**Suction pool cleaner: product brief**

**Who it is for**
- Owners of private pools up to 3 m deep who already have a filter pump and want the floor and walls cleaned unattended.
- Sold online by a pool-care brand. Customers unpack it, fit it together and start it themselves.

**What it must do**
- Run on the suction of a 0.75 hp pool pump: about 100 L/min at 0.3 bar.
- Travel at about 3 m/min and free itself from walls, corners and steps.
- Swallow sand, leaves, twigs and stones up to 15 mm.
- Sink by itself and settle ready to work.
- Never get stuck to the floor by its own suction.

**Fits**
- Female cuffs of a standard 38 mm (1 1/2 in) pool hose, 32 mm deep.
- Works on 10 m of hose. The hose, with its clip-on weights, is bought in.

**Limits**
- Dry mass without hose: 2 kg at most.
- Carton inside, hose packed separately: 850 × 460 × 200 mm.
- The packed carton survives a 0.8 m drop.
- It can be lifted out by its hose: 50 N.

**Environment**
- Chlorinated water, strong sun, grit. No metal may touch a vinyl liner.

**Ownership**
- First set-up without tools.
- Wear parts replaceable at home with one screwdriver. Every repair the owner can do is a return avoided.

**Business**
- 50,000 a year.
- Factory cost of 18 euros or less without hose, for a shelf price near 150 euros with hose.
- The maker moulds, extrudes, thermoforms and assembles plastics. It has regular suppliers for sheet metal, castings, turned parts, rubber, wire, springs, small motors and fasteners.

The designer's answer:

**What 100 L/min can do**

The pump gives 1.67 L/s at 0.3 bar, about 50 W of hydraulic power. Sliding a light cleaner at 3 m/min against some 5 N of friction takes a quarter of a watt. Power is no problem; turning steady flow into slow travel, in gritty water and at 18 euros, is.

A turbine driving wheels is the obvious answer. On a 40 mm rotor, water at 2 m/s gives about 955 rpm, and an 80 mm wheel needs 12 rpm. That is about 80:1 of gears and bearings in sand, and the blades would have to let 15 mm stones through. It loses on cost and on returns.

I use the water's own momentum instead. A loose flapper shuts a tube, the column in it stops, and the tug shifts the cleaner. With one tube, every beat would also stop 10 m of hose: 1.67 kg/s × 10 m = 17 N s into pump and fittings. With two, one opens as the other shuts, and the hose keeps flowing.

**How long the tubes are, and what holds the cleaner down**

Each stop gives flow times tube length: 1.67 kg/s × 0.406 m = 0.68 N s. The tubes stand at 45 degrees, so 0.48 N s points along the floor. The cleaner with its water is about 2.2 kg. Pressed down with 15 N at a friction of 0.35, it slides 0.48² / (2 × 2.2 × 5.25) = 10 mm. Five beats a second make 3 m/min. Tubes at 60 degrees would halve the step. Longer ones would eat into the carton, where the frame already takes about 755 of 850 mm.

Ballast could supply the 15 N, but 14 N of it in water means 1.6 kg of steel, and the 2 kg limit is gone. Suction does it for nothing. A soft seal 410 mm across keeps its rim 4 mm off the floor on 24 runners. The inlet is at least 2π × 205 × 4 = 5150 mm², the water beneath sits about 80 Pa below the pool, and with the deeper suction near the foot I estimate 14 N. Three 9 mm holes ease the cling. Two side windows in the hood, ducted down through the foot, give water another way in if the rim is sucked flat, but all these openings together are only about 790 mm².

**The water path**

Everything is sized round a 15 mm stone. The foot pad has a channel 36 mm wide and 15.5 mm high, leading to a 40 × 36 mm throat. Then come the baffle, the flapper chamber (narrowest way about 16 mm) and a 33 mm tube bore.

The flapper is an acetal wedge with no pin. Its round nose sits in a notch between the bores, and it swings 16 degrees between two flat seats that are also its stops. Two rails on the baffle keep it in the notch. A pin would add bushes for sand to wear.

**Body and tubes**

The chamber follows the tubes and the foot follows the floor. One moulding would need cores at 45 degrees to each other. I make two ABS mouldings, each with cores and slides that move square to each other, lapped 13 mm at the sides and 6 mm under the crown, and cemented. That keeps the tools simple, which the cost aim wants.

The tubes are 38 × 2.5 mm PVC, extruded and sawn; moulding them would need 400 mm cores. I allow 2 bar for the hammer: 0.2 × 16.5 / 2.5 = 1.3 MPa in the wall. The real peak and its fatigue are still to be worked out. They are cemented 20 mm deep into the body and a moulded ABS junction head.

**The foot**

Flexible PVC grips and is kind to a liner, but its plasticiser attacks ABS. A polypropylene bottom cover therefore keeps the pad off the hood's bosses. The cover also carries the throat and the neck on which the seal turns. Four stainless screws bear through wide washers on sleeves of the cover, so they clamp rigid plastic, and the washers' rims hold the soft pad. The heads end 7 mm above the floor, behind soft caps.

**Swivel, hoop and strap**

The hose must not steer the cleaner, so it ends on an acetal spigot that turns freely. Suction draws its flange onto a polyethylene washer. I keep the land close round the waterway, at 20.6 mm mean radius: 0.03 N/mm² × 1333 mm² = 40 N, and at a friction of 0.12 that is 0.1 N m. A rubber lip would add a part and drag, and all it would stop is a little pool water leaking in.

A polypropylene nut holds the spigot. Its moulded thread overlaps the head's by 0.65 mm, so one engaged turn gives about 127 mm²; 50 N makes 0.4 MPa. Two detent teeth stop it shaking loose.

A 342 mm polypropylene hoop turns on the spigot and rolls along walls. Its lower edge leads the spigot's tip by nearly 80 mm. Below it, an HDPE strap bows out to 225 mm from the tube axis, so that a step or ladder can't enter under the tubes from ahead. Both are in tough, flexible plastics for the carton's drop as much as for the pool.

**Keeping the hose end up**

A sealed ABS float on a plastic arm displaces about 201 cm³ and lifts about 130 g. On its 127 mm arm that is 0.16 N m. A fixed float's arm would take every knock; this one gives way and folds onto the upper tube. It swings 80 degrees, then lugs on the collar stop it, because at 85 it would rub on the hoop.

A wire arm would be slimmer, but the edge of a lined step could touch its bare metal. I mould two acetal legs, 7 mm deep and 4 mm thick. Against the lugs each carries half the lift, 0.64 N × 114 mm = 73 N mm, which makes about 2 MPa. A sawn length of thick ABS tube joins them, with a screw into each end. Welded legs would lock float and arm in for good; here the owner takes out one screw, pulls that leg off sideways, and the rest follows.

**Building and mending it**

1. Cement body to hood; drop in the flapper; screw in the baffle.
2. Fit cover and pad with four screws, then the caps.
3. Cement the tubes into the body.
4. Screw the arm together with float and collar between its legs. Cement the collar to the head, and the head to the tubes.
5. Add washer, spigot and nut.

The seal, hoop and strap travel loose. The customer stretches the seal over the pad, snaps on the hoop and bends the strap into its two clips. All seven screws are the same, so one screwdriver reaches the pad, cover, baffle, flapper and the float's arm. There are no cables. Screws and their washers are bought.

**Check against the brief**

- **Flow, 100 L/min at 0.3 bar:** to be tested. The bores keep the water near 2 m/s in a tube.
- **3 m/min:** to be tested. The step is calculated, the beat rate is assumed, and the upward half of each tug briefly unloads the foot. The sum also leaves out the drag of 10 m of hose, which has to be measured.
- **15 mm stones:** met from the pad onward while the treads are new, with 0.5 mm to spare in the channel. Wear uses that up, and the pad is then due for replacement. The rim is only 4 mm up, so the soft seal must first ride over the stone. Whether it does, and takes leaves and twigs, is to be tested; if not, the rim must be raised.
- **Sinking and settling:** sinking is met, settling only with help. It is about 100 g heavier than water and sinks foot first, but with the pump off and no hose weight the tubes stand about 10 degrees too steep. I estimate that 20 to 50 g at the spigot levels it, so the first hose weight belongs there, its size to be settled in water.
- **Sticking:** missed if the rim is sucked flat. The full flow through 790 mm² needs some 5 kPa, which is hundreds of newtons on the seal. A relief valve or far larger openings must be added before release.
- **Cleaning walls:** not shown. The hoop meets a wall first, so how the foot climbs has to be worked out.
- **Getting free of walls, corners and steps:** to be tested.
- **Hose:** the spigot's 32 mm end tapers from 38.6 to 37.4 mm. Met.
- **50 N lift:** the nut's 2.4 mm lip is stressed most, at 50 N × 8 mm / 185 mm³ = 2 MPa, where polypropylene yields near 30; the cuff's grip is to be tested.
- **2 kg:** met, at about 1.5 kg.
- **Carton:** met. On its side the frame, with the strap laid in its place, takes about 755 × 345 × 128 mm; hoop and seal on top bring the stack to 178 mm, and the seal sets the width at 410 mm.
- **0.8 m drop, 3 m depth, chlorine, sun and grit:** to be tested. The plastics are grades stabilised against sun and chlorine.
- **Liner:** met. The only metal is the screws and their washers. The foot's sit behind soft caps, the baffle's is inside the hood, and the arm's heads lie 2 mm down in wells 7.4 mm wide, where the edge of a lined step can't follow.
- **Set-up without tools:** the seal's bore stretches 22% to pass the pad. To be tested with customers.
- **One screwdriver:** met for the seal, pad, flapper, swivel, float and float's arm; missed for the valve seats and the flapper's notch, which are part of the cemented body. Before release, they must be made replaceable with that screwdriver. Still to be worked out is an insert with both seats and the notch that goes in through the foot as the flapper does, is screwed fast there, and leaves stones their 16 mm. The model doesn't have it yet.
- **18 euros:** not costed; parts, tools and assembly at 50,000 a year have to be, before release. The pinless flapper, body split for simpler tools, extruded tubes and swivel without a rubber seal serve it.

design.py (build123d, millimetres) builds the pieces and their assembly, and ends with product, the parts list, where each made piece names the folder of its shop programs. Its other words: bodies: what moves as one, the first standing still; joins: how the copies of a body hold; joints: a tree, each at 0 in the pose drawn; holds_by: the pair that keeps a setting, or hand, or load; stops: copies that meet at the end of a range; rolls: how it runs on the floor; order: each copy with the way it comes from, and how far; show: about six seconds of the product at work; along: threaded on before the wire is fixed; yearly: how many are made in a year; spec: the ratings, loads, sizes and flows of such a product; lead: screwed in along its way. Part 1 of 2:

FILE: design.py
"""Twin-tube flapper suction pool cleaner.

The pool pump draws water under the foot, through the baffle and up one of two tubes. The flow pulls the flapper
onto that tube's seat, the water hammer shifts the cleaner a step, and the other tube takes over.
At 100 L/min the water runs at 1.1 m/s up the throat, 2.6 m/s past the flapper and 2 m/s in a tube, and each stop gives 0.7 N s.
Five sixths of it come in under the seal's rim (5500 mm2, 80 Pa). The rest enters by the side windows, which are walled off from the
throat and ducted down to the floor, so it sweeps the floor too. Suction holds the cleaner down with 14 N; at a friction of 0.35
a stop slides its 2.2 kg, with the water in it, 10 mm.
Flooded, it is 100 g heavier than water. The float holds the hose end up, so it sinks foot first, and the first hose weight trims it
until the seal lies flat. The hose and its weights are left out.
Pieces on the tube axis are built with Z along the tubes and X across them, toward the float.
"""
import math
from functools import cache

from build123d import *


# Tube axis and tubes
SLOPE, AXIS_Z = 45, 31
TUBE_D, TUBE_WALL, TUBE_LENGTH, TUBE_PITCH = 38, 2.5, 406, 40
TUBE_START, SOCKET_DEPTH, BOND_GAP = 140, 20, 0.05  # sockets
TUBE_END = TUBE_START + TUBE_LENGTH
TUBE_X = (-TUBE_PITCH / 2, TUBE_PITCH / 2)
WALL, RIB, DRAFT, FIT_DRAFT, LEAD_IN, PLAY = 2.5, 3, 1, 0.6, 0.5, 0.25

# Flapper and its seats
PIVOT, SEAT_ANGLE, NOTCH_R = 118, 25, 4.2
FLAPPER_ANGLE, FLAPPER_NOSE_R, FLAPPER_LENGTH, FLAPPER_WIDTH, FLAPPER_WALL = 17, 4, 81, 42.4, 3
FLAPPER_SWING = SEAT_ANGLE - FLAPPER_ANGLE + 0.1
SAND_PLAY = 0.8
CHAMBER_HALF, CHAMBER_MOUTH_HALF, CHAMBER_FLOOR, CHAMBER_CROWN = 21, 22, -38.6, 50.4
BORE_R, BORE_END_R = 17.5, 15.6

# Main body. Rows: along, underside, crown, half width, radius of the crown
BODY_TOP = TUBE_START + SOCKET_DEPTH
# one moulding would need cores at 45 degrees to each other; body and hood are two, lapped and cemented at the crease
CREASE = 35
BODY_ROWS = [(124, -5.5, 8.5, 23.6, 70), (100, -17, 20.5, 24.3, 62), (78, -27.5, 32, 24.9, 57), (60, -36.5, 43, 25.3, 55),
             (46, -41.5, 50.5, 25.7, 54), (CREASE, -42.3, 54.5, 26, 52)]
ROOF_ROWS = [(79, -20, 28.6, 24, 54), (60, -20, 40, 24, 52), (46, -20, 47.6, 24, 51), (CREASE - 1, -20, 52.1, 24, 49)]
BELLY, CORNER_R = 1, 4
SOCKET_R, SLEEVE_END_R, LIP_R, LIP_LENGTH = 21.3, 19.2, 22.7, 4
WAIST_RIBS, WAIST_RIB_SPAN, WAIST_RIB_HALF = (142, 133, 123.4), (-13, 19), 24
# a tongue along both sides and under the crown is cemented into the hood, and backs the baffle against suction
TONGUE_LENGTH, TONGUE_SPAN, TONGUE_CROWN_LENGTH = 13, (-25, 37.5), 6
LAP_HALF, LAP_FLARE, LAP_CROWN, LAP_CROWN_R = 24, 0.8, 51.8, 47
SLOT_RIBS, SLOT_RIB_OUT, SLOT_HALF = (99, 86, 73), -52.5, 13
SLOT_MOUTH, SLOT_END = SLOT_RIBS[0] + RIB / 2, SLOT_RIBS[-1] - RIB / 2

# Foot hood and flange
HOOD_ROWS = [(CREASE, -47, 54.5, 26, 52), (27, -47, 55.5, 27, 48), (15, -47, 52.5, 28.4, 44), (0, -47, 46, 30.2, 41),
             (-18, -47, 37.8, 32.4, 40), (-38, -47, 28.7, 34.8, 40)]
FLANGE_R, FLANGE_UNDER, FLANGE_EDGE_Z, FLANGE_FALL = 61, 26, 28.6, 1.5
HOOD_BLEND_R = 4
MOUTH_FRONT_X = -50.5
WINDOW_X, WINDOW_TOP, WINDOW_CORNER_R = (-24, 18), 45, 15
BROW_HALF, BROW_TIP_X, BROW_FULL_X = 35.5, -52, -12
VENT_D, VENT_AT = 4, (40, 26)

# Foot
SCREW_D, SCREW_LENGTH, SCREW_HEAD_D, SCREW_HEAD_H, PILOT_D, SCREW_HOLE_D, BOSS_D = 3.5, 16, 6.6, 2.9, 2.8, 3.9, 7.6
SCREW_WASHER_D, SCREW_WASHER_BORE, SCREW_WASHER_THICK = 11, 3.7, 0.8  # ISO 7093
SCREW_PITCH_X, SCREW_PITCH_Y = 44, 80
FOOT_SCREWS = [(i * SCREW_PITCH_X / 2, j * SCREW_PITCH_Y / 2) for i, j in ((1, 1), (-1, 1), (-1, -1), (1, -1))]
COVER_R, COVER_WALL, NECK_R = 59, 2, 52
COVER_UNDER = FLANGE_UNDER - COVER_WALL
THROAT, THROAT_X, THROAT_CORNER_R = (40, 36), -14, 6
PORT, PORT_AT, SPOUT_GAP = (44, 7), (2, 24.2), 5  # the side windows' way down to the floor
PORTS = [(PORT_AT[0], way * PORT_AT[1]) for way in (1, -1)]
PAD_R, TREAD_HEIGHT, TREADS, TREAD_WIDTH, TREAD_SPAN = 64, 15.5, 12, 4.5, (50, 62)
PAD_TOP = TREAD_HEIGHT + WALL
WELL_D, WELL_BORE, WELL_FLOOR, CUP_D = 16.4, 11.8, 10.8, 12
CUP_UNDER, SCREW_SEAT = WELL_FLOOR + WALL, WELL_FLOOR - SCREW_WASHER_THICK
BOSS_MOUTH = CUP_UNDER + COVER_WALL
CAP_HEIGHT, CAP_SUNK, CAP_SQUEEZE, PRY_WIDTH, PRY_DEPTH = 2.6, 1.5, 0.15, 4, 5.5

# Baffle plate
BAFFLE_TOP = CREASE - TONGUE_LENGTH
BAFFLE_THICK, BAFFLE_TOE_X, BAFFLE_SCREW_X = 2, -43, 15
BAFFLE_EAR_Z, BAFFLE_PILOT_END = 70, 87.5
BAFFLE_WINDOW_X, BAFFLE_WINDOW_WIDTH = (-33, -4), 33
RAIL_Y, RAIL_SPAN = 19, 20

# Pleated seal
SEAL_R, SEAL_SMOOTH_R, SEAL_WEB_R, SEAL_THICK, SEAL_EDGE_THICK = 205, 135, 201, 3, 2.2
SEAL_UNDER_SMOOTH, SEAL_UNDER_RIM = 11.5, 4
SEAL_DROOP = (SEAL_UNDER_SMOOTH - SEAL_UNDER_RIM) / (SEAL_R - SEAL_SMOOTH_R)
SEAL_PLAY, SEAL_HUB_WIDTH = 0.5, 3.5
SEAL_BORE_R, SEAL_UNDER_HUB, SEAL_HUB_TOP = NECK_R + SEAL_PLAY, PAD_TOP + SEAL_PLAY, COVER_UNDER - SEAL_PLAY
# runners under every fifth pleat hold the rim off the floor, so that water and dirt come in all round
RUNNERS, RUNNER_SOLE, RUNNER_RAMP, RUNNER_WIDTH, RUNNER_LEAN = 24, (152, 192), 14, 2, 2
PLEATS, PLEAT_ROOT, PLEAT_LEAN, PLEAT_MID_Z, PLEAT_TIP_Z = 120, 4.6, 7, 14.5, 17.5
BLEED_HOLES, BLEED_D, BLEED_R, SEAL_TURN = 3, 9, 90.5, -57

# Bumper strap. Corners: across, along, radius
STRAP_X, STRAP_WIDTH, STRAP_THICK = -46.2, 20, 4
STRAP_CORNERS = [(STRAP_X, 490, 110), (-181, 329, 400), (-248, 186, 52), (STRAP_X, 160, 42)]
# each end is a buckle of two barbed prongs: it holds over 50 N, and lets go when its tips are pinched with 15 N
LATCH_WIDTH, LATCH_SLIT, LATCH_ARM, LATCH_HEAD, LATCH_BARB, SLOT_PLAY = 16, 7, 19, 7, 1, 0.2

# Collar
COLLAR_START, COLLAR_END = 531, 553
CLIP_FINS, CLIP_OUT, CLIP_HALF = (532.5, 542, 551.5), -67, 15
FLOAT_PIVOT, PIVOT_BOSS_D = 536, 9
LUG_SPAN, LUG_THICK = (9, 17.5), 4.5

# Junction head. Rows of a branch: along, across, half size across, half size in y
HEAD_START, HEAD_SOCKET_R = TUBE_END - SOCKET_DEPTH, 21.2
# the branches bulge no more than straight cores allow
BRANCH_ROWS = [(COLLAR_END, 20, HEAD_SOCKET_R, HEAD_SOCKET_R), (567, 20.3, 22.2, 21.2), (583, 20.6, 22.4, 20.8), (597, 19.5, 21.8, 19.6),
               (606, 16.5, 20, 17.5), (612, 12, 17.5, 15)]
PASSAGE_ROWS = [(TUBE_END, 20, 18.5, 18.5), (585, 20, 18, 17.6), (596, 19.3, 17.8, 16.5), (603, 16.8, 16.5, 14.8),
                (609, 12, 14.5, 12.5)]
BULB_R, BULB_FULL, BULB_TIP_R, HEAD_BEAD_R, HEAD_BEAD_START = 32, 588, 16, 32.8, 612
NUT_START, HEAD_END, HEAD_BORE_R = 615, 625, 28
NECK_ROOT_R, THREAD_DEPTH, THREAD_PITCH, THREAD_TURNS, THREAD_START = 30.5, 0.9, 4, 1.5, 617.3  # moulded thread
DETENT_R, DETENT_HEIGHT, NOTCHES = 32, 1.1, 24  # two teeth on the head click into the nut, so that it can't shake loose

# Swivel
WASHER_D, WASHER_BORE, WASHER_LAND_D, WASHER_THICK, WASHER_WALL, WASHER_SKIRT = 60.6, 38.7, 43, 2.5, 2, 5
END_PLAY, SIDE_PLAY = 0.6, 0.35
SPIGOT_FLANGE, SPIGOT_FLANGE_R, SPIGOT_FLANGE_THICK, SPIGOT_SKIRT = HEAD_END + WASHER_THICK, 24.5, 2.5, 7
NUT_R, NUT_END = 34.2, 633
NUT_SEAT = SPIGOT_FLANGE + SPIGOT_FLANGE_THICK + END_PLAY
JOURNAL_R, JOURNAL_END, GROOVE_R, GROOVE, SPIGOT_BORE_R = 20.4, 656.5, 19.55, (634, 640), 16.2
JOURNAL_LEAD = 2  # the journal's shoulder is a cone, which spreads the hoop's fingers as it goes on
CUFF_D, CUFF_TAPER, CUFF_START, CUFF_LENGTH = 38, 0.3, 661, 32  # wedges in the cuff of a 38 mm (1 1/2 in) pool hose

# Hoop: three equal bows and spokes
HOOP_AT, HOOP_R, RIM_WIDTH, RIM_HEIGHT, HOOP_TURN = 650, 168, 6.4, 5, 26.5
SPOKE_WIDTH, SPOKE_ROOT, SPOKE_TIP = 3.4, 7, 4.4  # the spokes deepen toward the hub: 4 MPa at a root for each newton on the rim
STAY_WIDTH, STAY_ROOT, STAY_TIP, BOW_HEIGHT = 3, 6.4, 4, 4.6
BOWS, BOW_NEAR_R, BOW_HALF_ANGLE = 3, 77, 44
HUB_R, HUB_BELOW, HUB_ABOVE, FINGERS, FINGER_GAP = 34.5, 4, 10, 6, 7
HUB_BORE_R, HUB_CATCH, HUB_WEB = JOURNAL_R + PLAY, GROOVE[1] - PLAY - HOOP_AT, HUB_ABOVE - WALL
HUB_BARB_R, HUB_RAMP = JOURNAL_R - 0.6, 1  # it goes on and comes off over the ramp by hand
# three keys pass the cuff but not the journal's shoulder, so that the hoop won't go on upside down
HUB_KEYS, HUB_KEY_R, HUB_KEY_WIDTH = 3, CUFF_D / 2 + CUFF_TAPER + PLAY, 4

# Float and its arm: two moulded legs with a stub at each end, screwed to a cross bar
ARM_LENGTH, ARM_BAR_AT, BAR_D = 127, 77, 9
LEG_Y, LEG_DEPTH, LEG_THICK = 29.25, 7, 4
LEG_OUT_Y = LEG_Y + LEG_THICK / 2
ARM_BOSS_D, ARM_WELL_D, ARM_HEAD_SUNK = 11.5, 7.4, 2  # the wells keep the screw heads off a lined step
ARM_SEAT_Y = LEG_OUT_Y - ARM_HEAD_SUNK - SCREW_HEAD_H
BAR_HALF = ARM_SEAT_Y - WALL
ARM_SWING = 80  # at 85 the float would rub on the hoop
FLOAT_R, FLOAT_HALF, FLOAT_RIM_HALF, FLOAT_EDGE_R = 40.5, 26, 15, 5
FLOAT_WALL, FLOAT_STEP, FLOAT_STEP_WIDTH = 4, 1.5, 1.5  # this wall leaves 130 g of lift
RIDGE_R, RIDGE_HEIGHT, RIDGE_WIDTH = 39.1, 0.4, 0.8  # energy director for the ultrasonic weld
ARM_ANGLE = math.degrees(math.asin((TUBE_PITCH / 2 + TUBE_D / 2 + FLOAT_R) / ARM_LENGTH))  # dry, the float lies on the upper tube
# the second leg is screwed on with float and collar between the legs, so the frame holds both and is never sprung
STUB_D, STUB_TIP_Y, STUB_HOLE_D, STUB_END_PLAY, CORE_OUT_D, CORE_OUT_Y = 4.5, 21.5, 4.8, 0.4, 2.2, 16


def sin(angle):
    return math.sin(math.radians(angle))


def cos(angle):
    return math.cos(math.radians(angle))


def tan(angle):
    return math.tan(math.radians(angle))


TUBE_AXIS = Plane(origin=(0, 0, AXIS_Z), x_dir=(sin(SLOPE), 0, cos(SLOPE)), z_dir=(-cos(SLOPE), 0, sin(SLOPE)))
FLOOR = Plane(TUBE_AXIS.location.inverse())  # the floor, for pieces built on the tube axis
BOTTOM = (Align.CENTER, Align.CENTER, Align.MIN)


def spot(across, along, y=0):
    """A place on the tube axis, in the product's frame."""
    return TUBE_AXIS.from_local_coords((across, y, along))


def outline(points, plane=Plane.XZ):
    with BuildSketch(plane) as sketch:
        with BuildLine():
            Polyline(points, close=True)
        make_face()
    return sketch.sketch


def upright(x, y=0):
    """The plane for a turned profile whose axis stands at x, y."""
    return Plane((x, y, 0), (1, 0, 0), (0, -1, 0))


def lofted(sections):
    with BuildPart() as solid:
        loft(sections)
    return solid.part


def turned(points, plane=Plane.XZ):
    """A solid of revolution through (radius, height)."""
    with BuildPart() as solid:
        revolve(outline(points, plane), Axis(plane.origin, plane.y_dir))
    return solid.part


def plate(x0, x1, z0, z1, half, draft=DRAFT):
    """A rib that stands out to both sides of the middle plane, with draft."""
    with BuildPart() as solid:
        extrude(outline([(x0, z0), (x1, z0), (x1, z1), (x0, z1)]), half, both=True, taper=draft)
    return solid.part


def chamber_section(along, under, crown, half, radius, frame=Plane.XY, corner=CORNER_R):
    """Across the valve chamber: flat sides, a crowned back and a slightly crowned underside."""
    shoulder = crown - radius + math.sqrt(radius ** 2 - half ** 2)
    with BuildSketch(frame.offset(along)) as sketch:
        with BuildLine():
            Line((under + BELLY, -half), (shoulder, -half))
            ThreePointArc((shoulder, -half), (crown, 0), (shoulder, half))
            Line((shoulder, half), (under + BELLY, half))
            ThreePointArc((under + BELLY, half), (under, 0), (under + BELLY, -half))
        make_face()
        if corner:
            fillet(sketch.vertices(), corner)
    return sketch.sketch


def mouth_section(along, under, crown, half, radius, flare=0, frame=Plane.XY):
    """Across the chamber's mouth: a flat underside, a crowned back, and sides that open by `flare` toward the underside."""
    shoulder = crown - radius + math.sqrt(radius ** 2 - half ** 2)
    low, high = half - under * tan(flare), half - shoulder * tan(flare)
    with BuildSketch(frame.offset(along)) as sketch:
        with BuildLine():
            Polyline((shoulder, high), (under, low), (under, -low), (shoulder, -high))
            ThreePointArc((shoulder, -high), (crown, 0), (shoulder, high))
        make_face()
    return sketch.sketch


def lap_section(along, inset=0, frame=Plane.XY):
    """The hood's socket for the body's tongue. It is parallel along the tubes, and its flare gives the hood's core draft."""
    return mouth_section(along, HOOD_ROWS[0][1], LAP_CROWN - inset, LAP_HALF - inset, LAP_CROWN_R - inset, LAP_FLARE, frame)


def chamber_limit(along):
    """The chamber's side walls, floor and crown, which close in toward the pivot."""
    half = CHAMBER_MOUTH_HALF + (CHAMBER_HALF - CHAMBER_MOUTH_HALF) * (along - CREASE) / (PIVOT - CREASE)
    return mouth_section(along, CHAMBER_FLOOR + (along - CREASE - 10) * tan(DRAFT), CHAMBER_CROWN - (along - CREASE) * tan(FIT_DRAFT),
                         half, LAP_CROWN_R - 1)


def wedge_profile(nose_r, angle, length, plane=Plane.XZ):
    """A round nose at the origin, two flanks that open toward -Z, and an arc about the nose."""
    nose = (nose_r * cos(angle), nose_r * sin(angle))
    flank = math.sqrt(length ** 2 - nose_r ** 2)
    tip = (nose[0] + flank * sin(angle), nose[1] - flank * cos(angle))
    with BuildSketch(plane) as sketch:
        with BuildLine():
            ThreePointArc(nose, (0, nose_r), (-nose[0], nose[1]))
            Line((-nose[0], nose[1]), (-tip[0], tip[1]))
            ThreePointArc((-tip[0], tip[1]), (0, -length), tip)
            Line(tip, nose)
        make_face()
    return sketch.sketch


def flange_top(radius):
    return FLANGE_EDGE_Z + (FLANGE_R - radius) * tan(FLANGE_FALL)


def below_flange(frame):
    """All that lies under the flange's top."""
    return turned([(0, -40), (2 * FLANGE_R, -40), (2 * FLANGE_R, flange_top(2 * FLANGE_R)), (0, flange_top(0))],
                  Plane(frame.origin, frame.x_dir, -frame.y_dir))


def eyebrow(frame):
    """The ledge that arches over both side windows and runs out toward the front."""
    left, right = WINDOW_X
    top, plan = WINDOW_TOP + WALL, [(BROW_TIP_X, 25), (BROW_FULL_X, BROW_HALF), (FLANGE_R, BROW_HALF)]
    with BuildPart() as brow:
        with BuildSketch(Plane(frame.origin, frame.x_dir, -frame.y_dir)) as side:
            with BuildLine():
                FilletPolyline((BROW_TIP_X, top), (right + WALL, top), (right + WALL, FLANGE_UNDER + 1), radius=WINDOW_CORNER_R + WALL)
                Polyline((right + WALL, FLANGE_UNDER + 1), (left, FLANGE_UNDER + 1), (left, WINDOW_TOP), (BROW_TIP_X, WINDOW_TOP),
                         (BROW_TIP_X, top))
            make_face()
        extrude(amount=BROW_HALF + 1, both=True)
        extrude(outline(plan + [(x, -y) for x, y in plan[::-1]], frame), top + 1, dir=frame.z_dir, mode=Mode.INTERSECT)
    return brow.part


def sleeve(x):
    """The outside of one socket, and of the bore that runs on from it to its seat."""
    return turned([(0, CREASE), (SLEEVE_END_R, CREASE), (SOCKET_R, TUBE_START), (SOCKET_R, BODY_TOP - LIP_LENGTH - 1),
                   (LIP_R, BODY_TOP - LIP_LENGTH), (LIP_R, BODY_TOP - 0.8), (LIP_R - 0.8, BODY_TOP), (0, BODY_TOP)], upright(x))


def socket_profile(floor, mouth):
    """(radius, along) from the floor of a bonded tube socket to its mouth."""
    r, way = TUBE_D / 2 + BOND_GAP, math.copysign(1, mouth - floor)
    wide = r + SOCKET_DEPTH * tan(FIT_DRAFT)
    return [(r, floor), (wide, mouth - way * LEAD_IN), (wide + 0.3, mouth)]


def clip_sleeve(start, end, inner):
    """The wall round a slot for the strap, which keeps the barbs pressed in between the ribs."""
    return plate(STRAP_X - STRAP_THICK / 2 - WALL, inner, start, end, LATCH_WIDTH / 2 + SLOT_PLAY + WALL)


@cache
def body_outside():
    with BuildPart() as body:
        loft([chamber_section(*row) for row in BODY_ROWS])
        add([sleeve(x) for x in TUBE_X])
        for along in WAIST_RIBS:
            add(plate(*WAIST_RIB_SPAN, along - RIB / 2, along + RIB / 2, WAIST_RIB_HALF))
        add(plate(WAIST_RIB_SPAN[1] - RIB - 0.5, WAIST_RIB_SPAN[1] - 0.5, WAIST_RIBS[-1] - 2 * RIB, WAIST_RIBS[1], WAIST_RIB_HALF - 0.5))
        # clip for the strap's lower end: a sleeve on three ribs and a web
        for along in SLOT_RIBS:
            add(plate(SLOT_RIB_OUT, -TUBE_PITCH / 2, along - RIB / 2, along + RIB / 2, SLOT_HALF))
        add(clip_sleeve(SLOT_RIBS[-1], SLOT_RIBS[0], STRAP_X + STRAP_THICK / 2 + 2))
        add(plate(STRAP_X, -TUBE_PITCH + 1, SLOT_RIBS[-1] + 0.5, SLOT_RIBS[0] - 0.5, WALL / 2))
        with BuildPart():
            add(eyebrow(FLOOR))
            split(bisect_by=Plane.XY.offset(CREASE))
        add(below_flange(FLOOR), mode=Mode.SUBTRACT)
    return body.part


@cache
def valve_chamber():
    """The flapper's room: a notch, two flat seats, and a pocket under the hump."""
    with BuildPart() as room:
        loft([chamber_section(*row, corner=0) for row in ROOF_ROWS])
        add(sleeve(TUBE_X[1]), mode=Mode.SUBTRACT)
        extrude(wedge_profile(NOTCH_R, SEAT_ANGLE, 110, Plane.XZ.shift_origin((0, 0, PIVOT))), 30, both=True)
        loft([chamber_limit(CREASE), chamber_limit(PIVOT + 10)], mode=Mode.INTERSECT)
    return room.part


def body_bore(x):
    return turned([(0, CREASE + 5), (BORE_END_R, CREASE + 5), (BORE_R, TUBE_START), *socket_profile(TUBE_START, BODY_TOP), (0, BODY_TOP)],
                  upright(x))


def strap_slot(catch, mouth):
    """Narrowest at the end where the barbs catch."""
    with BuildPart() as slot:
        with BuildSketch(Plane((STRAP_X, 0, catch), (1, 0, 0), (0, 0, mouth - catch))):
            Rectangle(STRAP_THICK + 2 * SLOT_PLAY, LATCH_WIDTH + 2 * SLOT_PLAY)
        extrude(amount=abs(mouth - catch), taper=-FIT_DRAFT)
    return slot.part


@cache
def body_tongue():
    """Its bond line is 0.05 to 0.2 thick. It stops short of the vents, and straddles the boss of the baffle's screw."""
    (front, back), short, slope = TONGUE_SPAN, CREASE - TONGUE_CROWN_LENGTH, TONGUE_LENGTH * tan(DRAFT)
    with BuildPart() as tongue:
        loft([lap_section(CREASE, BOND_GAP), lap_section(BAFFLE_TOP, BOND_GAP + TONGUE_LENGTH * tan(FIT_DRAFT))])
        loft([chamber_limit(CREASE), chamber_limit(BAFFLE_TOP)], mode=Mode.SUBTRACT)
        extrude(outline([(front, CREASE), (front + slope, BAFFLE_TOP), (back - slope, BAFFLE_TOP), (back, short), (LAP_CROWN + 1, short),
                         (LAP_CROWN + 1, CREASE)]), FLANGE_R, both=True, mode=Mode.INTERSECT)
        with BuildSketch(Plane.XY.offset(CREASE)):
            with Locations((LAP_CROWN, 0)):
                Rectangle(BOSS_D, BOSS_D + 1)
        extrude(amount=-TONGUE_LENGTH, taper=-DRAFT, mode=Mode.SUBTRACT)
    return tongue.part


def make_main_body():
    with BuildPart() as body:
        add(body_outside())
        add(valve_chamber(), mode=Mode.SUBTRACT)
        add([body_bore(x) for x in TUBE_X], mode=Mode.SUBTRACT)
        add(strap_slot(SLOT_END, SLOT_MOUTH + 1), mode=Mode.SUBTRACT)
        add(body_tongue())
    return body.part


@cache
def hood_outside():
    with BuildPart() as hood:
        loft([chamber_section(*row, frame=TUBE_AXIS) for row in HOOD_ROWS])
        split(bisect_by=Plane.XY.offset(FLANGE_UNDER + 1))
        add(eyebrow(Plane.XY))
        split(bisect_by=TUBE_AXIS.offset(CREASE), keep=Keep.BOTTOM)
        with BuildSketch(Plane.XZ) as rim:
            with BuildLine():
                Polyline((0, FLANGE_UNDER), (FLANGE_R, FLANGE_UNDER), (FLANGE_R - 0.1, flange_top(FLANGE_R - 0.1)), (0, flange_top(0)),
                         close=True)
            make_face()
            fillet([v for v in rim.vertices() if v.X > COVER_R and v.Y > FLANGE_UNDER + 1], 1.5)
        revolve(axis=Axis.Z)
        # the hood's back blends into the flange
        fillet([edge for edge in hood.edges() if edge.center().X > WINDOW_X[1] + WALL + 1
                and all(p.Z < flange_top(0) and math.hypot(p.X, p.Y) < NECK_R for p in (edge @ 0, edge @ 1))], HOOD_BLEND_R)
    return hood.part


@cache
def hood_room(play=0):
    """The hood's hollow, open through the flange; with play, the room that the baffle may take."""
    wall = WALL + play
    with BuildPart() as room:
        loft([chamber_section(along, under, crown - wall - 0.2, half - wall, radius - wall, TUBE_AXIS, CORNER_R - wall)
              for along, under, crown, half, radius in HOOD_ROWS])
        split(bisect_by=TUBE_AXIS.offset(CREASE - TONGUE_CROWN_LENGTH), keep=Keep.BOTTOM)
        for way in (1, -1):
            land = [(x, way * (LAP_HALF - play - x * tan(LAP_FLARE))) for x in (-FLANGE_R, FLANGE_R)]
            extrude(outline(land + [(FLANGE_R, way * BROW_HALF), (-FLANGE_R, way * BROW_HALF)], TUBE_AXIS.offset(BAFFLE_TOP)), TONGUE_LENGTH,
                    dir=TUBE_AXIS.z_dir, mode=Mode.SUBTRACT)
        extrude(lap_section(CREASE, play, TUBE_AXIS), TONGUE_CROWN_LENGTH, dir=-TUBE_AXIS.z_dir)
        split(bisect_by=Plane.XY.offset(FLANGE_UNDER))
        split(bisect_by=Plane((MOUTH_FRONT_X, 0, FLANGE_UNDER), z_dir=(cos(2), 0, -sin(2))))
    return room.part


def side_window(way):
    """One side window, drawn out past the eyebrow with draft."""
    def section(y, grow):
        left, right, top, sill = WINDOW_X[0] - grow, WINDOW_X[1] + grow, WINDOW_TOP - 0.6 + grow, flange_top(0) + 0.1 - grow / 2
        with BuildSketch(Plane.XZ.offset(-way * y)) as sketch:
            with BuildLine():
                Polyline((left, sill), (right, sill), (right, top), (left, top), close=True)
            make_face()
            fillet([v for v in sketch.vertices() if v.X > 0 and v.Y > sill + 1], WINDOW_CORNER_R - 1 + grow)
        return sketch.sketch

    return lofted([section(20, 0), section(BROW_HALF + 0.5, 0.4)])


def hood_vent(way):
    with BuildPart() as vent:
        with Locations(Plane(spot(*VENT_AT, way * 20), z_dir=(0, way, 0))):
            Cylinder(VENT_D / 2, 12, align=BOTTOM)
    return vent.part


def boss(x, y, mouth, root):
    return turned([(0, mouth), (BOSS_D / 2 - 0.4, mouth), (BOSS_D / 2, mouth + 0.4), (BOSS_D / 2 + (root - mouth) * tan(FIT_DRAFT), root),
                   (0, root)], upright(x, y))


def pilot_hole(x, y, mouth, end):
    """For a thread-forming screw that is driven upward."""
    r, taper = PILOT_D / 2, (end - mouth) / 2 * tan(FIT_DRAFT)
    return turned([(0, mouth), (r + 0.4, mouth), (r + taper, mouth + 0.3), (r - taper, end), (0, end)], upright(x, y))


def foot_pilots():
    return [pilot_hole(x, y, BOSS_MOUTH, SCREW_SEAT + SCREW_LENGTH + 1) for x, y in FOOT_SCREWS]


def make_foot_hood():
    with BuildPart() as hood:
        add(hood_outside())
        with BuildPart(mode=Mode.SUBTRACT):
            add(hood_room())
            add(boss(BAFFLE_SCREW_X, 0, BAFFLE_EAR_Z, BAFFLE_EAR_Z + 2 * SCREW_LENGTH), mode=Mode.SUBTRACT)
        add([side_window(way) for way in (1, -1)] + [hood_vent(way) for way in (1, -1)], mode=Mode.SUBTRACT)
        add([boss(x, y, BOSS_MOUTH, FLANGE_UNDER) for x, y in FOOT_SCREWS])
        add([*foot_pilots(), pilot_hole(BAFFLE_SCREW_X, 0, BAFFLE_EAR_Z, BAFFLE_PILOT_END)], mode=Mode.SUBTRACT)
    return hood.part


def flapper_pocket(way):
    """One of the two pockets that core the wedge down to a middle web."""
    drop = (FLAPPER_WALL - FLAPPER_NOSE_R + 1.5) / sin(FLAPPER_ANGLE)
    side = Plane((0, way * FLAPPER_WIDTH / 2, -drop), (1, 0, 0), (0, -1, 0))
    with BuildPart() as pocket:
        extrude(wedge_profile(1.5, FLAPPER_ANGLE, FLAPPER_LENGTH - FLAPPER_WALL - drop, side), (FLAPPER_WIDTH - FLAPPER_WALL) / 2,
                dir=(0, -way, 0), taper=DRAFT)
    return pocket.part


def make_flapper():
    # a cored wedge, its origin at the pivot
    half = FLAPPER_WIDTH / 2
    narrow = half - (FLAPPER_LENGTH + FLAPPER_NOSE_R) * tan(FIT_DRAFT)
    with BuildPart() as flapper:
        extrude(wedge_profile(FLAPPER_NOSE_R, FLAPPER_ANGLE, FLAPPER_LENGTH), half, both=True)
        extrude(outline([(-half, -FLAPPER_LENGTH), (half, -FLAPPER_LENGTH), (narrow, FLAPPER_NOSE_R + 1), (-narrow, FLAPPER_NOSE_R + 1)],
                        Plane.YZ), FLAPPER_LENGTH, both=True, mode=Mode.INTERSECT)
        add([flapper_pocket(way) for way in (1, -1)], mode=Mode.SUBTRACT)
    return flapper.part


def baffle_profile():
    """(x, z) of the baffle's upper and lower face: toe, slope under the flapper, ear."""
    def at_height(along, z):
        return (spot(0, along).X + (z - spot(0, along).Z) * tan(SLOPE), z)

    ear_end, toe_top = FLANGE_R, FLANGE_UNDER + BAFFLE_THICK
    under, ear_under = BAFFLE_TOP - BAFFLE_THICK, BAFFLE_EAR_Z - BAFFLE_THICK
    upper = [(BAFFLE_TOE_X, toe_top), at_height(BAFFLE_TOP, toe_top), at_height(BAFFLE_TOP, BAFFLE_EAR_Z), (ear_end, BAFFLE_EAR_Z)]
    lower = [(BAFFLE_TOE_X, FLANGE_UNDER), at_height(under, FLANGE_UNDER), at_height(under, ear_under), (ear_end, ear_under)]
    return upper, lower


def make_baffle_plate():
    # its offset window starts the beat; two rails keep the flapper in the notch, 15 mm or more off the plate
    upper, lower = baffle_profile()
    reach = FLAPPER_LENGTH + SAND_PLAY
    front, middle, back = [spot(x, PIVOT - math.sqrt(reach ** 2 - x ** 2)) for x in (-RAIL_SPAN, 0, RAIL_SPAN)]
    sunk = spot(0, BAFFLE_TOP - 1)
    roots = [(x, sunk.Z + (x - sunk.X) / tan(SLOPE)) for x in (back.X + 0.3, front.X - 0.3)]
    with BuildPart() as baffle:
        extrude(outline(upper + lower[::-1]), FLANGE_R, both=True)
        add(hood_room(PLAY), mode=Mode.INTERSECT)
        with BuildSketch(Plane.XY.offset(FLANGE_UNDER)):
            with Locations((sum(BAFFLE_WINDOW_X) / 2, 0)):
                RectangleRounded(BAFFLE_WINDOW_X[1] - BAFFLE_WINDOW_X[0], BAFFLE_WINDOW_WIDTH, 5)
        extrude(amount=BAFFLE_EAR_Z - FLANGE_UNDER, taper=-FIT_DRAFT, mode=Mode.SUBTRACT)
        with Locations((BAFFLE_SCREW_X, 0, BAFFLE_EAR_Z)):
            Hole(SCREW_HOLE_D / 2, BAFFLE_THICK)
        for y in (-RAIL_Y, RAIL_Y):
            with BuildPart():
                with BuildSketch(Plane.XZ.offset(-y)):
                    with BuildLine():
                        ThreePointArc(*[(p.X, p.Z) for p in (front, middle, back)])
                        Polyline((back.X, back.Z), *roots, (front.X, front.Z))
                    make_face()
                extrude(amount=WALL, both=True)
                extrude(outline([(y - 1.55, FLANGE_UNDER), (y + 1.55, FLANGE_UNDER), (y + 0.95, back.Z + 1), (y - 0.95, back.Z + 1)],
                                Plane.YZ), FLANGE_R, both=True, mode=Mode.INTERSECT)
    return baffle.part


def throat(start, end, wall=0):
    """The inlet's bore, or its outside, narrowing from start to end."""
    with BuildPart() as solid:
        with BuildSketch(Plane.XY.offset(start)):
            with Locations((THROAT_X, 0)):
                RectangleRounded(THROAT[0] + 2 * wall, THROAT[1] + 2 * wall, THROAT_CORNER_R + wall)
        extrude(amount=end - start, taper=FIT_DRAFT)
    return solid.part


def under_baffle():
    lower = baffle_profile()[1]
    with BuildPart() as solid:
        extrude(outline([*lower, (FLANGE_R, 0), (BAFFLE_TOE_X, 0)]), FLANGE_R, both=True)
    return solid.part


def boss_sockets():
    r = BOSS_D / 2 + PLAY
    wide = r + (FLANGE_UNDER - BOSS_MOUTH) * tan(FIT_DRAFT)
    return [turned([(0, BOSS_MOUTH), (r, BOSS_MOUTH), (wide, FLANGE_UNDER - LEAD_IN), (wide + LEAD_IN, FLANGE_UNDER), (0, FLANGE_UNDER)],
                   upright(x, y)) for x, y in FOOT_SCREWS]


def make_bottom_cover():
    # its throat runs up to the baffle and walls the side windows off from the suction; the seal turns on its neck
    cup, sleeve_r = CUP_D / 2, BOSS_D / 2
    with BuildPart() as cover:
        add(turned([(0, FLANGE_UNDER), (COVER_R - LEAD_IN, FLANGE_UNDER), (COVER_R, FLANGE_UNDER - LEAD_IN), (COVER_R, COVER_UNDER),
                    (NECK_R, COVER_UNDER), (NECK_R - 0.1, PAD_TOP + LEAD_IN), (NECK_R - 0.1 - LEAD_IN, PAD_TOP),
                    (NECK_R - COVER_WALL, PAD_TOP), (NECK_R - COVER_WALL - 0.15, COVER_UNDER), (0, COVER_UNDER)]))
        add(throat(COVER_UNDER, PAD_TOP, COVER_WALL))
        with BuildPart():
            add(throat(FLANGE_UNDER, BAFFLE_EAR_Z, COVER_WALL))
            add(under_baffle(), mode=Mode.INTERSECT)
        add(throat(PAD_TOP, BAFFLE_EAR_Z), mode=Mode.SUBTRACT)
        with BuildSketch(Plane.XY.offset(COVER_UNDER)):
            with Locations(PORTS):
                SlotOverall(*PORT)
        extrude(amount=COVER_WALL, mode=Mode.SUBTRACT)
        # four cups take the hood's bosses and keep the pad's plasticiser off them; their sleeves pass through the pad, so that the
        # screws clamp rigid plastic only
        add([turned([(0, WELL_FLOOR), (sleeve_r - 0.3, WELL_FLOOR), (sleeve_r, WELL_FLOOR + 0.3), (sleeve_r, CUP_UNDER),
                     (cup - LEAD_IN, CUP_UNDER), (cup, CUP_UNDER + LEAD_IN), (cup + 0.15, COVER_UNDER), (0, COVER_UNDER)], upright(x, y))
             for x, y in FOOT_SCREWS])
        add(boss_sockets(), mode=Mode.SUBTRACT)
        with Locations([(x, y, BOSS_MOUTH) for x, y in FOOT_SCREWS]):
            Hole(SCREW_HOLE_D / 2, BOSS_MOUTH - WELL_FLOOR)
    return cover.part


def well_radius(z):
    return WELL_BORE / 2 - z * tan(FIT_DRAFT)


def pad_hollows():
    """The spouts' bores and the seats of the cover's cups, open at the top."""
    r = CUP_D / 2 + PLAY
    with BuildPart() as hollows:
        with BuildSketch(Plane.XY.offset(PAD_TOP)):
            with Locations(PORTS):
                SlotOverall(*PORT)
        extrude(amount=SPOUT_GAP - PAD_TOP, taper=FIT_DRAFT)
        add([turned([(0, CUP_UNDER), (r, CUP_UNDER), (r + 0.1, PAD_TOP), (0, PAD_TOP)], upright(x, y)) for x, y in FOOT_SCREWS])
    return hollows.part


def make_foot_pad():
    # a channel 36 wide and 15.5 high leads to the throat from front and back; the spouts beside it turn the side windows' water
    # onto the floor
    with BuildPart() as pad:
        add(turned([(0, TREAD_HEIGHT), (PAD_R - 0.9, TREAD_HEIGHT), (PAD_R, TREAD_HEIGHT + 0.8), (PAD_R, PAD_TOP), (0, PAD_TOP)]))
        with BuildSketch(Plane.XY.offset(TREAD_HEIGHT)):
            with Locations([place for place in PolarLocations(sum(TREAD_SPAN) / 2, TREADS) if abs(place.position.Y) > THROAT[1] / 2]):
                SlotOverall(TREAD_SPAN[1] - TREAD_SPAN[0], TREAD_WIDTH)
        extrude(amount=-TREAD_HEIGHT, taper=DRAFT)
        add([turned([(0, 0), (WELL_D / 2 - TREAD_HEIGHT * tan(FIT_DRAFT), 0), (WELL_D / 2, TREAD_HEIGHT), (0, TREAD_HEIGHT)], upright(x, y))
             for x, y in FOOT_SCREWS])
        with BuildSketch(Plane.XY.offset(TREAD_HEIGHT)):
            with Locations(PORTS):
                SlotOverall(PORT[0] + 2 * WALL, PORT[1] + 2 * WALL)
        extrude(amount=SPOUT_GAP - TREAD_HEIGHT, taper=FIT_DRAFT)
        add([pad_hollows(), throat(TREAD_HEIGHT, PAD_TOP)], mode=Mode.SUBTRACT)
        add([turned([(0, 0), (well_radius(0) + 0.3, 0), (well_radius(0.3), 0.3), (well_radius(WELL_FLOOR), WELL_FLOOR),
                     (BOSS_D / 2 + 0.1, WELL_FLOOR), (BOSS_D / 2 + 0.1, CUP_UNDER), (0, CUP_UNDER)], upright(x, y)) for x, y in FOOT_SCREWS],
            mode=Mode.SUBTRACT)
        # a notch in each well lets a screwdriver in behind the cap
        with BuildSketch():
            with Locations([(x + math.copysign(WELL_D / 2 - 1, x), y) for x, y in FOOT_SCREWS]):
                Rectangle(2 * WALL + 1, PRY_WIDTH)
        extrude(amount=PRY_DEPTH, taper=DRAFT, mode=Mode.SUBTRACT)
    return pad.part


def make_screw_cap():
    # a soft plug with two barbed rings, which keeps a screw head off the pool's liner
    r, middle = well_radius(CAP_SUNK), CAP_HEIGHT / 2
    with BuildPart() as cap:
        add(turned([(0, 0), (r + CAP_SQUEEZE, 0), (r + CAP_SQUEEZE, 0.5), (r, middle), (r + CAP_SQUEEZE, middle), (r - 0.3, CAP_HEIGHT),
                    (r - 1.4, CAP_HEIGHT), (r - 1.5, middle), (0, middle)]))
    return cap.part


def make_screw():
    with BuildPart() as screw:
        add(turned([(0, -SCREW_LENGTH), (0.35, -SCREW_LENGTH), (SCREW_D / 2, 2.8 - SCREW_LENGTH), (SCREW_D / 2, 0), (SCREW_HEAD_D / 2, 0),
                    (SCREW_HEAD_D / 2, 1.7), (2.25, SCREW_HEAD_H), (0, SCREW_HEAD_H)]))
        with BuildSketch(Plane.XY.offset(SCREW_HEAD_H)):
            Rectangle(3.8, 0.8)
            Rectangle(0.8, 3.8)
        extrude(amount=-1.8, mode=Mode.SUBTRACT)
    return screw.part


def make_screw_washer():
    # it seats on the cover's sleeve, and its rim holds the soft pad
    with BuildPart() as washer:
        with BuildSketch():
            Circle(SCREW_WASHER_D / 2)
            Circle(SCREW_WASHER_BORE / 2, mode=Mode.SUBTRACT)
        extrude(amount=SCREW_WASHER_THICK)
    return washer.part


def runner():
    """Ramped at both ends, to ride over stones and joints in the floor."""
    (inner, outer), top = RUNNER_SOLE, SEAL_UNDER_SMOOTH + 1
    root = RUNNER_WIDTH / 2 + top * tan(RUNNER_LEAN)
    with BuildPart() as rib:
        extrude(outline([(inner - RUNNER_RAMP, top), (inner, 0), (outer, 0), (outer + RUNNER_RAMP, top)]), root + 1, both=True)
        extrude(outline([(-RUNNER_WIDTH / 2, 0), (RUNNER_WIDTH / 2, 0), (root, top), (-root, top)], Plane.YZ), 2 * SEAL_R, dir=(1, 0, 0),
                mode=Mode.INTERSECT)
    return rib.part


def pleat():
    start, base = SEAL_SMOOTH_R - 1, SEAL_UNDER_RIM - 1
    with BuildPart() as rib:
        with BuildSketch(Plane.XZ):
            with BuildLine():
                Polyline((start, SEAL_UNDER_SMOOTH + SEAL_THICK - 0.1), (start, base), (SEAL_R, base), (SEAL_R - 0.25, PLEAT_TIP_Z))
                ThreePointArc((SEAL_R - 0.25, PLEAT_TIP_Z), ((start + SEAL_R) / 2, PLEAT_MID_Z + 0.8),
                              (start, SEAL_UNDER_SMOOTH + SEAL_THICK - 0.1))
            make_face()
        extrude(amount=PLEAT_ROOT, both=True)
        crest = PLEAT_ROOT / 2 - (PLEAT_TIP_Z - base) * tan(PLEAT_LEAN)
        extrude(outline([(-PLEAT_ROOT / 2, base), (PLEAT_ROOT / 2, base), (crest, PLEAT_TIP_Z), (-crest, PLEAT_TIP_Z)], Plane.YZ),
                SEAL_R + 1, dir=(1, 0, 0), mode=Mode.INTERSECT)
    return rib.part


@cache
def below_seal():
    """The seal's bore and all that lies under it: flat over the pad, then drooping to the rim between the runners."""
    edge = SEAL_UNDER_RIM - SEAL_DROOP
    with BuildPart() as below:
        add(turned([(0, -30), (2 * SEAL_R, -30), (2 * SEAL_R, edge), (SEAL_R + 1, edge), (SEAL_SMOOTH_R, SEAL_UNDER_SMOOTH),
                    (PAD_R + 1, SEAL_UNDER_HUB), (SEAL_BORE_R + LEAD_IN, SEAL_UNDER_HUB), (SEAL_BORE_R + 0.1, SEAL_UNDER_HUB + LEAD_IN),
                    (SEAL_BORE_R, SEAL_HUB_TOP), (0, SEAL_HUB_TOP)]))
        with PolarLocations(0, RUNNERS, 180 / PLEATS):
            add(runner(), mode=Mode.SUBTRACT)
    return below.part


@cache
def seal_top():
    """Hub, web and pleats, solid down past the underside."""
    hub, web_top = SEAL_BORE_R + SEAL_HUB_WIDTH, SEAL_UNDER_HUB + SEAL_THICK
    edge_top = SEAL_UNDER_RIM + (SEAL_R - SEAL_WEB_R) * SEAL_DROOP + SEAL_EDGE_THICK
    with BuildPart() as seal:
        add(turned([(SEAL_BORE_R - 1, -2), (SEAL_WEB_R + 0.3, -2), (SEAL_WEB_R, edge_top), (SEAL_SMOOTH_R, SEAL_UNDER_SMOOTH + SEAL_THICK),
                    (PAD_R + 1, web_top), (hub + 3, web_top), (hub, SEAL_HUB_TOP), (SEAL_BORE_R - 1, SEAL_HUB_TOP)]))
        with PolarLocations(0, PLEATS, 180 / PLEATS):
            add(pleat())
        with PolarLocations(BLEED_R, BLEED_HOLES):
            Cylinder(BLEED_D / 2, 2 * SEAL_HUB_TOP, mode=Mode.SUBTRACT)
    return seal.part


def make_pleated_seal():
    with BuildPart() as seal:
        add(seal_top())
        add(below_seal(), mode=Mode.SUBTRACT)
    return seal.part


def make_drive_tube():
    with BuildPart() as tube:
        with BuildSketch():
            Circle(TUBE_D / 2)
            Circle(TUBE_D / 2 - TUBE_WALL, mode=Mode.SUBTRACT)
        extrude(amount=TUBE_LENGTH)
    return tube.part


def strap_ends():
    """(mouth of the clip, face on which the barbs catch, way in) at the body and at the collar."""
    return [(SLOT_MOUTH, SLOT_END, -1), (COLLAR_START, COLLAR_END, 1)]


def latch_slit(catch, way):
    """The gap between the two prongs, open past their tips."""
    length = LATCH_ARM + LATCH_HEAD + LATCH_SLIT
    with BuildPart() as slit:
        with BuildSketch(Plane.YZ.offset(STRAP_X + STRAP_THICK)):
            with Locations((0, catch + way * (length / 2 - LATCH_ARM))):
                SlotOverall(length, LATCH_SLIT, rotation=90)
        extrude(amount=-2 * STRAP_THICK, taper=DRAFT)
    return slit.part


def make_bumper_strap():
    half, shank, barb = STRAP_WIDTH / 2, LATCH_WIDTH / 2, LATCH_WIDTH / 2 + SLOT_PLAY + LATCH_BARB
    edge, top = STRAP_THICK / 2 - half * tan(1.5), COLLAR_END + LATCH_HEAD
    with BuildPart() as strap:
        with BuildLine(Plane.XZ) as bow:
            FilletPolyline((STRAP_X, top), *[c[:2] for c in STRAP_CORNERS], (STRAP_X, SLOT_END - LATCH_HEAD),
                           radius=[c[2] for c in STRAP_CORNERS])
        with BuildSketch(Plane.XY.offset(top).shift_origin((STRAP_X, 0, top))) as section:
            Polygon((STRAP_THICK / 2, 0), (edge, half), (-edge, half), (-STRAP_THICK / 2, 0), (-edge, -half), (edge, -half), align=None)
            fillet([v for v in section.vertices() if abs(v.Y) > 1], 1.2)
        sweep(path=bow.wire())
        # the shoulders stop at the clip's mouth, and the barbs stand free beyond its far end
        for mouth, catch, way in strap_ends():
            shoulder, tip = mouth - way * 2 * PLAY, catch + way * LATCH_HEAD
            notch = [(half + 1, shoulder), (shank, shoulder), (shank, catch), (barb, catch), (barb, catch + way), (shank - 1, tip),
                     (half + 1, tip)]
            for side in (1, -1):
                extrude(outline([(side * y, z) for y, z in notch], Plane.YZ.offset(STRAP_X)), STRAP_THICK, both=True, mode=Mode.SUBTRACT)
            add(latch_slit(catch, way), mode=Mode.SUBTRACT)
    return strap.part


def twin(points):
    """The same solid of revolution about both tubes."""
    return [turned(points, upright(x)) for x in TUBE_X]


def collar_room():
    seat = HEAD_SOCKET_R + BOND_GAP
    with BuildPart() as room:
        add(twin([(0, COLLAR_START), (seat, COLLAR_START), (seat + 0.22, COLLAR_END - LEAD_IN), (seat + 0.6, COLLAR_END), (0, COLLAR_END)]))
    return room.part


def stub_hole(middle, cored=False):
    """The blind hole in which a leg's stub turns, along the normal of the middle plane; a solid boss is cored out behind it."""
    r, floor = STUB_HOLE_D / 2, STUB_TIP_Y - STUB_END_PLAY
    mouth = r + (FLOAT_HALF - floor) * tan(FIT_DRAFT)
    behind = [(CORE_OUT_D / 2, floor), (CORE_OUT_D / 2 - 0.1, CORE_OUT_Y), (0, CORE_OUT_Y)] if cored else [(0, floor)]
    return turned([(0, FLOAT_HALF), (mouth + 0.3, FLOAT_HALF), (mouth, FLOAT_HALF - 0.3), (r, floor), *behind],
                  Plane(middle.origin, middle.x_dir, -middle.y_dir))


def collar_outside():
    r = HEAD_SOCKET_R + WALL
    raised, flare, leg = ARM_ANGLE + ARM_SWING, LEG_Y * tan(DRAFT), LEG_DEPTH - LEG_THICK * tan(DRAFT)
    with BuildPart() as collar:
        for along in CLIP_FINS:
            add(plate(CLIP_OUT - 1, -TUBE_PITCH / 2, along - RIB / 2, along + RIB / 2, CLIP_HALF + 1))
        with BuildSketch(Plane.XY.offset(COLLAR_START)):
            with Locations((CLIP_OUT, 0)):
                SlotOverall(-CLIP_OUT, 2 * CLIP_HALF, align=(Align.MIN, Align.CENTER))
        extrude(amount=COLLAR_END - COLLAR_START, mode=Mode.INTERSECT)
        add(clip_sleeve(CLIP_FINS[0], CLIP_FINS[-1], -TUBE_PITCH / 2))
        add(twin([(0, COLLAR_START), (r - 0.8, COLLAR_START), (r, COLLAR_START + 0.8), (r, COLLAR_END - LEAD_IN), (r - LEAD_IN, COLLAR_END),
                  (0, COLLAR_END)]))
        with BuildSketch(Plane.XZ):
            with Locations((0, FLOAT_PIVOT)):
                Circle(PIVOT_BOSS_D / 2)
        extrude(amount=FLOAT_HALF, both=True, taper=DRAFT)
        # the lugs stop the rising float short of the hoop
        with BuildSketch(Plane.XZ):
            with Locations(Pos(0, FLOAT_PIVOT) * Rot(0, 0, raised - 90) * Pos(sum(LUG_SPAN) / 2, (leg + LUG_THICK) / 2)):
                RectangleRounded(LUG_SPAN[1] - LUG_SPAN[0], LUG_THICK + 2 * flare, 1.5)
        extrude(amount=LEG_OUT_Y, both=True, taper=DRAFT)
        for way in (1, -1):
            add(stub_hole(Plane((0, 0, FLOAT_PIVOT), (1, 0, 0), (0, way, 0)), cored=True), mode=Mode.SUBTRACT)
    return collar.part


def make_collar():
    with BuildPart() as collar:
        add(collar_outside())
        add([collar_room(), strap_slot(COLLAR_END, COLLAR_START)], mode=Mode.SUBTRACT)
    return collar.part


def branch(rows, way, ruled=False):
    with BuildPart() as solid:
        for along, across, long, wide in rows:
            with BuildSketch(Plane((way * across, 0, along), (-way, 0, 0), (0, 0, 1))):
                Ellipse(long, wide)
        loft(ruled=ruled)
    return solid.part


def bulb(radius, tip_r, tip, above):
    """The head's middle: round below, then up through the given points."""
    with BuildPart() as solid:
        with BuildSketch(Plane.XZ):
            with BuildLine():
                Polyline((radius, BULB_FULL), *above, (0, above[-1][1]), (0, tip), (tip_r, tip))
                Spline((tip_r, tip), (radius, BULB_FULL), tangents=((1, 0.9), (0.01, 1)))
            make_face()
        revolve(axis=Axis.Z)
    return solid.part


def thread(root_r, crest_r, start, turn=0):
    """A right-handed ridge with 30 degree flanks and a round crest; its middle starts at `start`, `turn` degrees round from +Y."""
    shoulder_r = crest_r + math.copysign(0.25, root_r - crest_r)
    shoulder = THREAD_PITCH / 4 - 0.03 - (THREAD_DEPTH - PLAY - 0.5) / 2 * tan(30)
    root = shoulder + abs(shoulder_r - root_r) * tan(30)
    with BuildPart() as half_turn:
        with BuildSketch(Plane.XZ):
            with BuildLine():
                Polyline((shoulder_r, shoulder), (root_r, root), (root_r, -root), (shoulder_r, -shoulder))
                ThreePointArc((shoulder_r, -shoulder), (crest_r, 0), (shoulder_r, shoulder))
            make_face()
        sweep(path=Edge.make_helix(THREAD_PITCH, THREAD_PITCH / 2, root_r), is_frenet=True)
    return [half_turn.part.moved(Pos(0, 0, start + k * THREAD_PITCH / 2) * Rot(0, 0, 90 + turn + 180 * k))
            for k in range(round(2 * THREAD_TURNS))]


def detent(play=0):
    """A tooth at the foot of the head's neck; with play, a notch in the nut's mouth."""
    root, tip, flat = NECK_ROOT_R - 0.2, DETENT_R + play, 0.5 + play / 2
    with BuildPart() as tooth:
        extrude(outline([(root, root - tip - flat), (tip, -flat), (tip, flat), (root, tip - root + flat)], Plane.XY.offset(NUT_START)),
                DETENT_HEIGHT + play, taper=3)
    return tooth.part


@cache
def head_outside():
    with BuildPart() as head:
        add(bulb(BULB_R, BULB_TIP_R, COLLAR_END, [(BULB_R - 1, HEAD_BEAD_START - 1), (HEAD_BEAD_R, HEAD_BEAD_START),
                                                  (HEAD_BEAD_R, NUT_START), (NECK_ROOT_R, NUT_START), (NECK_ROOT_R, HEAD_END - 0.4),
                                                  (NECK_ROOT_R - 0.4, HEAD_END)]))
        add(thread(NECK_ROOT_R - 0.3, NECK_ROOT_R + THREAD_DEPTH, THREAD_START))
        with PolarLocations(0, 2):
            add(detent())
        add([branch(BRANCH_ROWS, way) for way in (1, -1)])
        add(twin([(0, HEAD_START), (HEAD_SOCKET_R - 0.4, HEAD_START), (HEAD_SOCKET_R, HEAD_START + 0.4), (HEAD_SOCKET_R, COLLAR_END),
                  (0, COLLAR_END)]))
    return head.part

@cache
def head_outlet():
    return bulb(HEAD_BORE_R - 0.3, BULB_TIP_R - 2, COLLAR_END + 3, [(HEAD_BORE_R, HEAD_END - 0.3), (HEAD_BORE_R + 0.3, HEAD_END)])


@cache
def head_passages():
    with BuildPart() as passages:
        add([branch(PASSAGE_ROWS, way, ruled=True) for way in (1, -1)])
        add(twin([(0, TUBE_END), *socket_profile(TUBE_END, HEAD_START), (0, HEAD_START)]))
    return passages.part


def make_junction_head():
    with BuildPart() as head:
        add(head_outside())
        add(head_outlet(), mode=Mode.SUBTRACT)
        add(head_passages(), mode=Mode.SUBTRACT)
    return head.part


def make_thrust_washer():
    # suction draws the spigot's flange onto its narrow land, close round the waterway, so the swivel turns lightly; one skirt
    # centres it in the head, and the other is the spigot's bush
    bore, pilot, land, foot = WASHER_BORE / 2, HEAD_BORE_R - SIDE_PLAY, WASHER_LAND_D / 2, -WASHER_SKIRT
    with BuildPart() as washer:
        add(turned([(bore, foot), (bore + WASHER_WALL - 0.1, foot), (bore + WASHER_WALL, 0), (pilot - WASHER_WALL, 0),
                    (pilot - WASHER_WALL + 0.1, foot), (pilot - 0.6, foot), (pilot - 0.1, foot + LEAD_IN), (pilot, 0), (WASHER_D / 2, 0),
                    (WASHER_D / 2, WASHER_WALL), (land + LEAD_IN, WASHER_WALL), (land, WASHER_THICK), (bore + 0.4, WASHER_THICK),
                    (bore + 0.1, WASHER_THICK - 0.3)]))
    return washer.part


def spigot_bore():
    """(radius, along) from the skirt's mouth to the tip."""
    return [(SPIGOT_BORE_R + 1.2, SPIGOT_FLANGE - SPIGOT_SKIRT), (SPIGOT_BORE_R, CUFF_START + CUFF_LENGTH)]


def make_swivel_spigot():
    skirt, foot, flange_r = WASHER_BORE / 2 - PLAY, SPIGOT_FLANGE - SPIGOT_SKIRT, SPIGOT_FLANGE_R
    shoulder, tip = SPIGOT_FLANGE + SPIGOT_FLANGE_THICK, CUFF_START + CUFF_LENGTH
    with BuildPart() as spigot:
        add(turned([(skirt - 0.6, foot), (skirt - 0.1, foot + LEAD_IN), (skirt, SPIGOT_FLANGE), (flange_r, SPIGOT_FLANGE),
                    (flange_r, shoulder), (JOURNAL_R + 0.05, shoulder), (JOURNAL_R, GROOVE[0]), (GROOVE_R, GROOVE[0]),
                    (GROOVE_R, GROOVE[1]), (JOURNAL_R, GROOVE[1]), (JOURNAL_R - 0.2, JOURNAL_END - JOURNAL_LEAD),
                    (CUFF_D / 2 + CUFF_TAPER + 0.05, JOURNAL_END), (CUFF_D / 2 + CUFF_TAPER, CUFF_START),
                    (CUFF_D / 2 - CUFF_TAPER, tip - 1), (CUFF_D / 2 - 1, tip), *spigot_bore()[::-1]]))
    return spigot.part


def make_swivel_nut():
    bore, mouth = JOURNAL_R + PLAY, NECK_ROOT_R + THREAD_DEPTH + PLAY
    with BuildPart() as nut:
        with BuildSketch(Plane.XZ) as section:
            with BuildLine():
                Polyline((mouth + 0.4, NUT_START), (NUT_R, NUT_START), (NUT_R - 0.3, NUT_END), (bore, NUT_END),
                         (bore, NUT_SEAT + LEAD_IN), (bore + LEAD_IN, NUT_SEAT), (WASHER_D / 2 + SIDE_PLAY, NUT_SEAT),
                         (WASHER_D / 2 + SIDE_PLAY + 0.1, SPIGOT_FLANGE + 1), (mouth - 0.1, SPIGOT_FLANGE - 0.5), (mouth + 0.12, NUT_START + 0.3),
                         close=True)
            make_face()
            fillet([v for v in section.vertices() if v.X > NUT_R - 1 and v.Y > NUT_SEAT], 3)
        revolve(axis=Axis.Z)
        add(thread(mouth + 0.2, NECK_ROOT_R + PLAY, THREAD_START - THREAD_PITCH / 8, 135))
        with PolarLocations(0, NOTCHES):
            add(detent(0.15), mode=Mode.SUBTRACT)
    return nut.part


def tapered_spoke(end, width, root, tip):
    with BuildPart() as spoke:
        for radius, height in ((HUB_R - 1.5, root), (end, tip)):
            with BuildSketch(Plane.YZ.offset(radius)):
                SlotOverall(height, width, rotation=90)
        loft()
    return spoke.part


def make_hoop():
    """Its origin is in the plane of the rim."""
    sleeve_r, tips = HUB_BORE_R + 2.3, GROOVE[0] - HOOP_AT
    bow_end = (HOOP_R * cos(BOW_HALF_ANGLE), HOOP_R * sin(BOW_HALF_ANGLE))
    with BuildPart() as bow:
        with BuildLine() as arc:
            ThreePointArc(bow_end, (BOW_NEAR_R, 0), (bow_end[0], -bow_end[1]))
        with BuildSketch(Plane(arc.line @ 0, x_dir=(0, 0, 1), z_dir=arc.line % 0)):
            SlotOverall(BOW_HEIGHT, SPOKE_WIDTH)
        sweep()
        add(tapered_spoke(BOW_NEAR_R, STAY_WIDTH, STAY_ROOT, STAY_TIP))
    with BuildPart() as hoop:
        with BuildSketch(Plane.XZ) as hub:
            with BuildLine():
                Polyline((HUB_BARB_R + 0.2, tips), (sleeve_r - 0.3, tips), (sleeve_r, HUB_WEB), (HUB_R - WALL - 0.3, HUB_WEB),
                         (HUB_R - WALL, -HUB_BELOW), (HUB_R - 0.1, -HUB_BELOW), (HUB_R, 0), (HUB_R - 0.3, HUB_ABOVE),
                         (HUB_BORE_R + 0.25, HUB_ABOVE), (HUB_BORE_R, HUB_CATCH), (HUB_BARB_R, HUB_CATCH - HUB_RAMP),
                         (HUB_BARB_R, tips + 2), close=True)
            make_face()
            fillet([v for v in hub.vertices() if v.X > HUB_R - 1 and v.Y > HUB_WEB], WALL)
        revolve(axis=Axis.Z)
        with BuildSketch(Plane.XY.offset(tips)):
            with PolarLocations(HUB_BORE_R + 1, FINGERS, 180 / FINGERS):
                Rectangle(6, FINGER_GAP)
        extrude(amount=2 - tips, taper=DRAFT, mode=Mode.SUBTRACT)
        # every second gap runs up to a key
        with BuildSketch(Plane.XY.offset(2)):
            with PolarLocations(HUB_BORE_R + 1, HUB_KEYS, 180 / FINGERS):
                Rectangle(4.6, HUB_KEY_WIDTH + 1.5)
        extrude(amount=HUB_WEB - 2, taper=DRAFT, mode=Mode.SUBTRACT)
        with BuildSketch(Plane.XY.offset(HUB_WEB)):
            with PolarLocations(HUB_KEY_R + 1, HUB_KEYS, 180 / FINGERS):
                Rectangle(2, HUB_KEY_WIDTH)
        extrude(amount=HUB_ABOVE - HUB_WEB, taper=DRAFT)
        with BuildSketch(Plane.XZ):
            with Locations((HOOP_R, 0)):
                SlotOverall(RIM_WIDTH, RIM_HEIGHT)
        revolve(axis=Axis.Z)
        with PolarLocations(0, BOWS):
            add(bow.part)
        with PolarLocations(0, BOWS, 180 / BOWS):
            add(tapered_spoke(HOOP_R, SPOKE_WIDTH, SPOKE_ROOT, SPOKE_TIP))
    return hoop.part
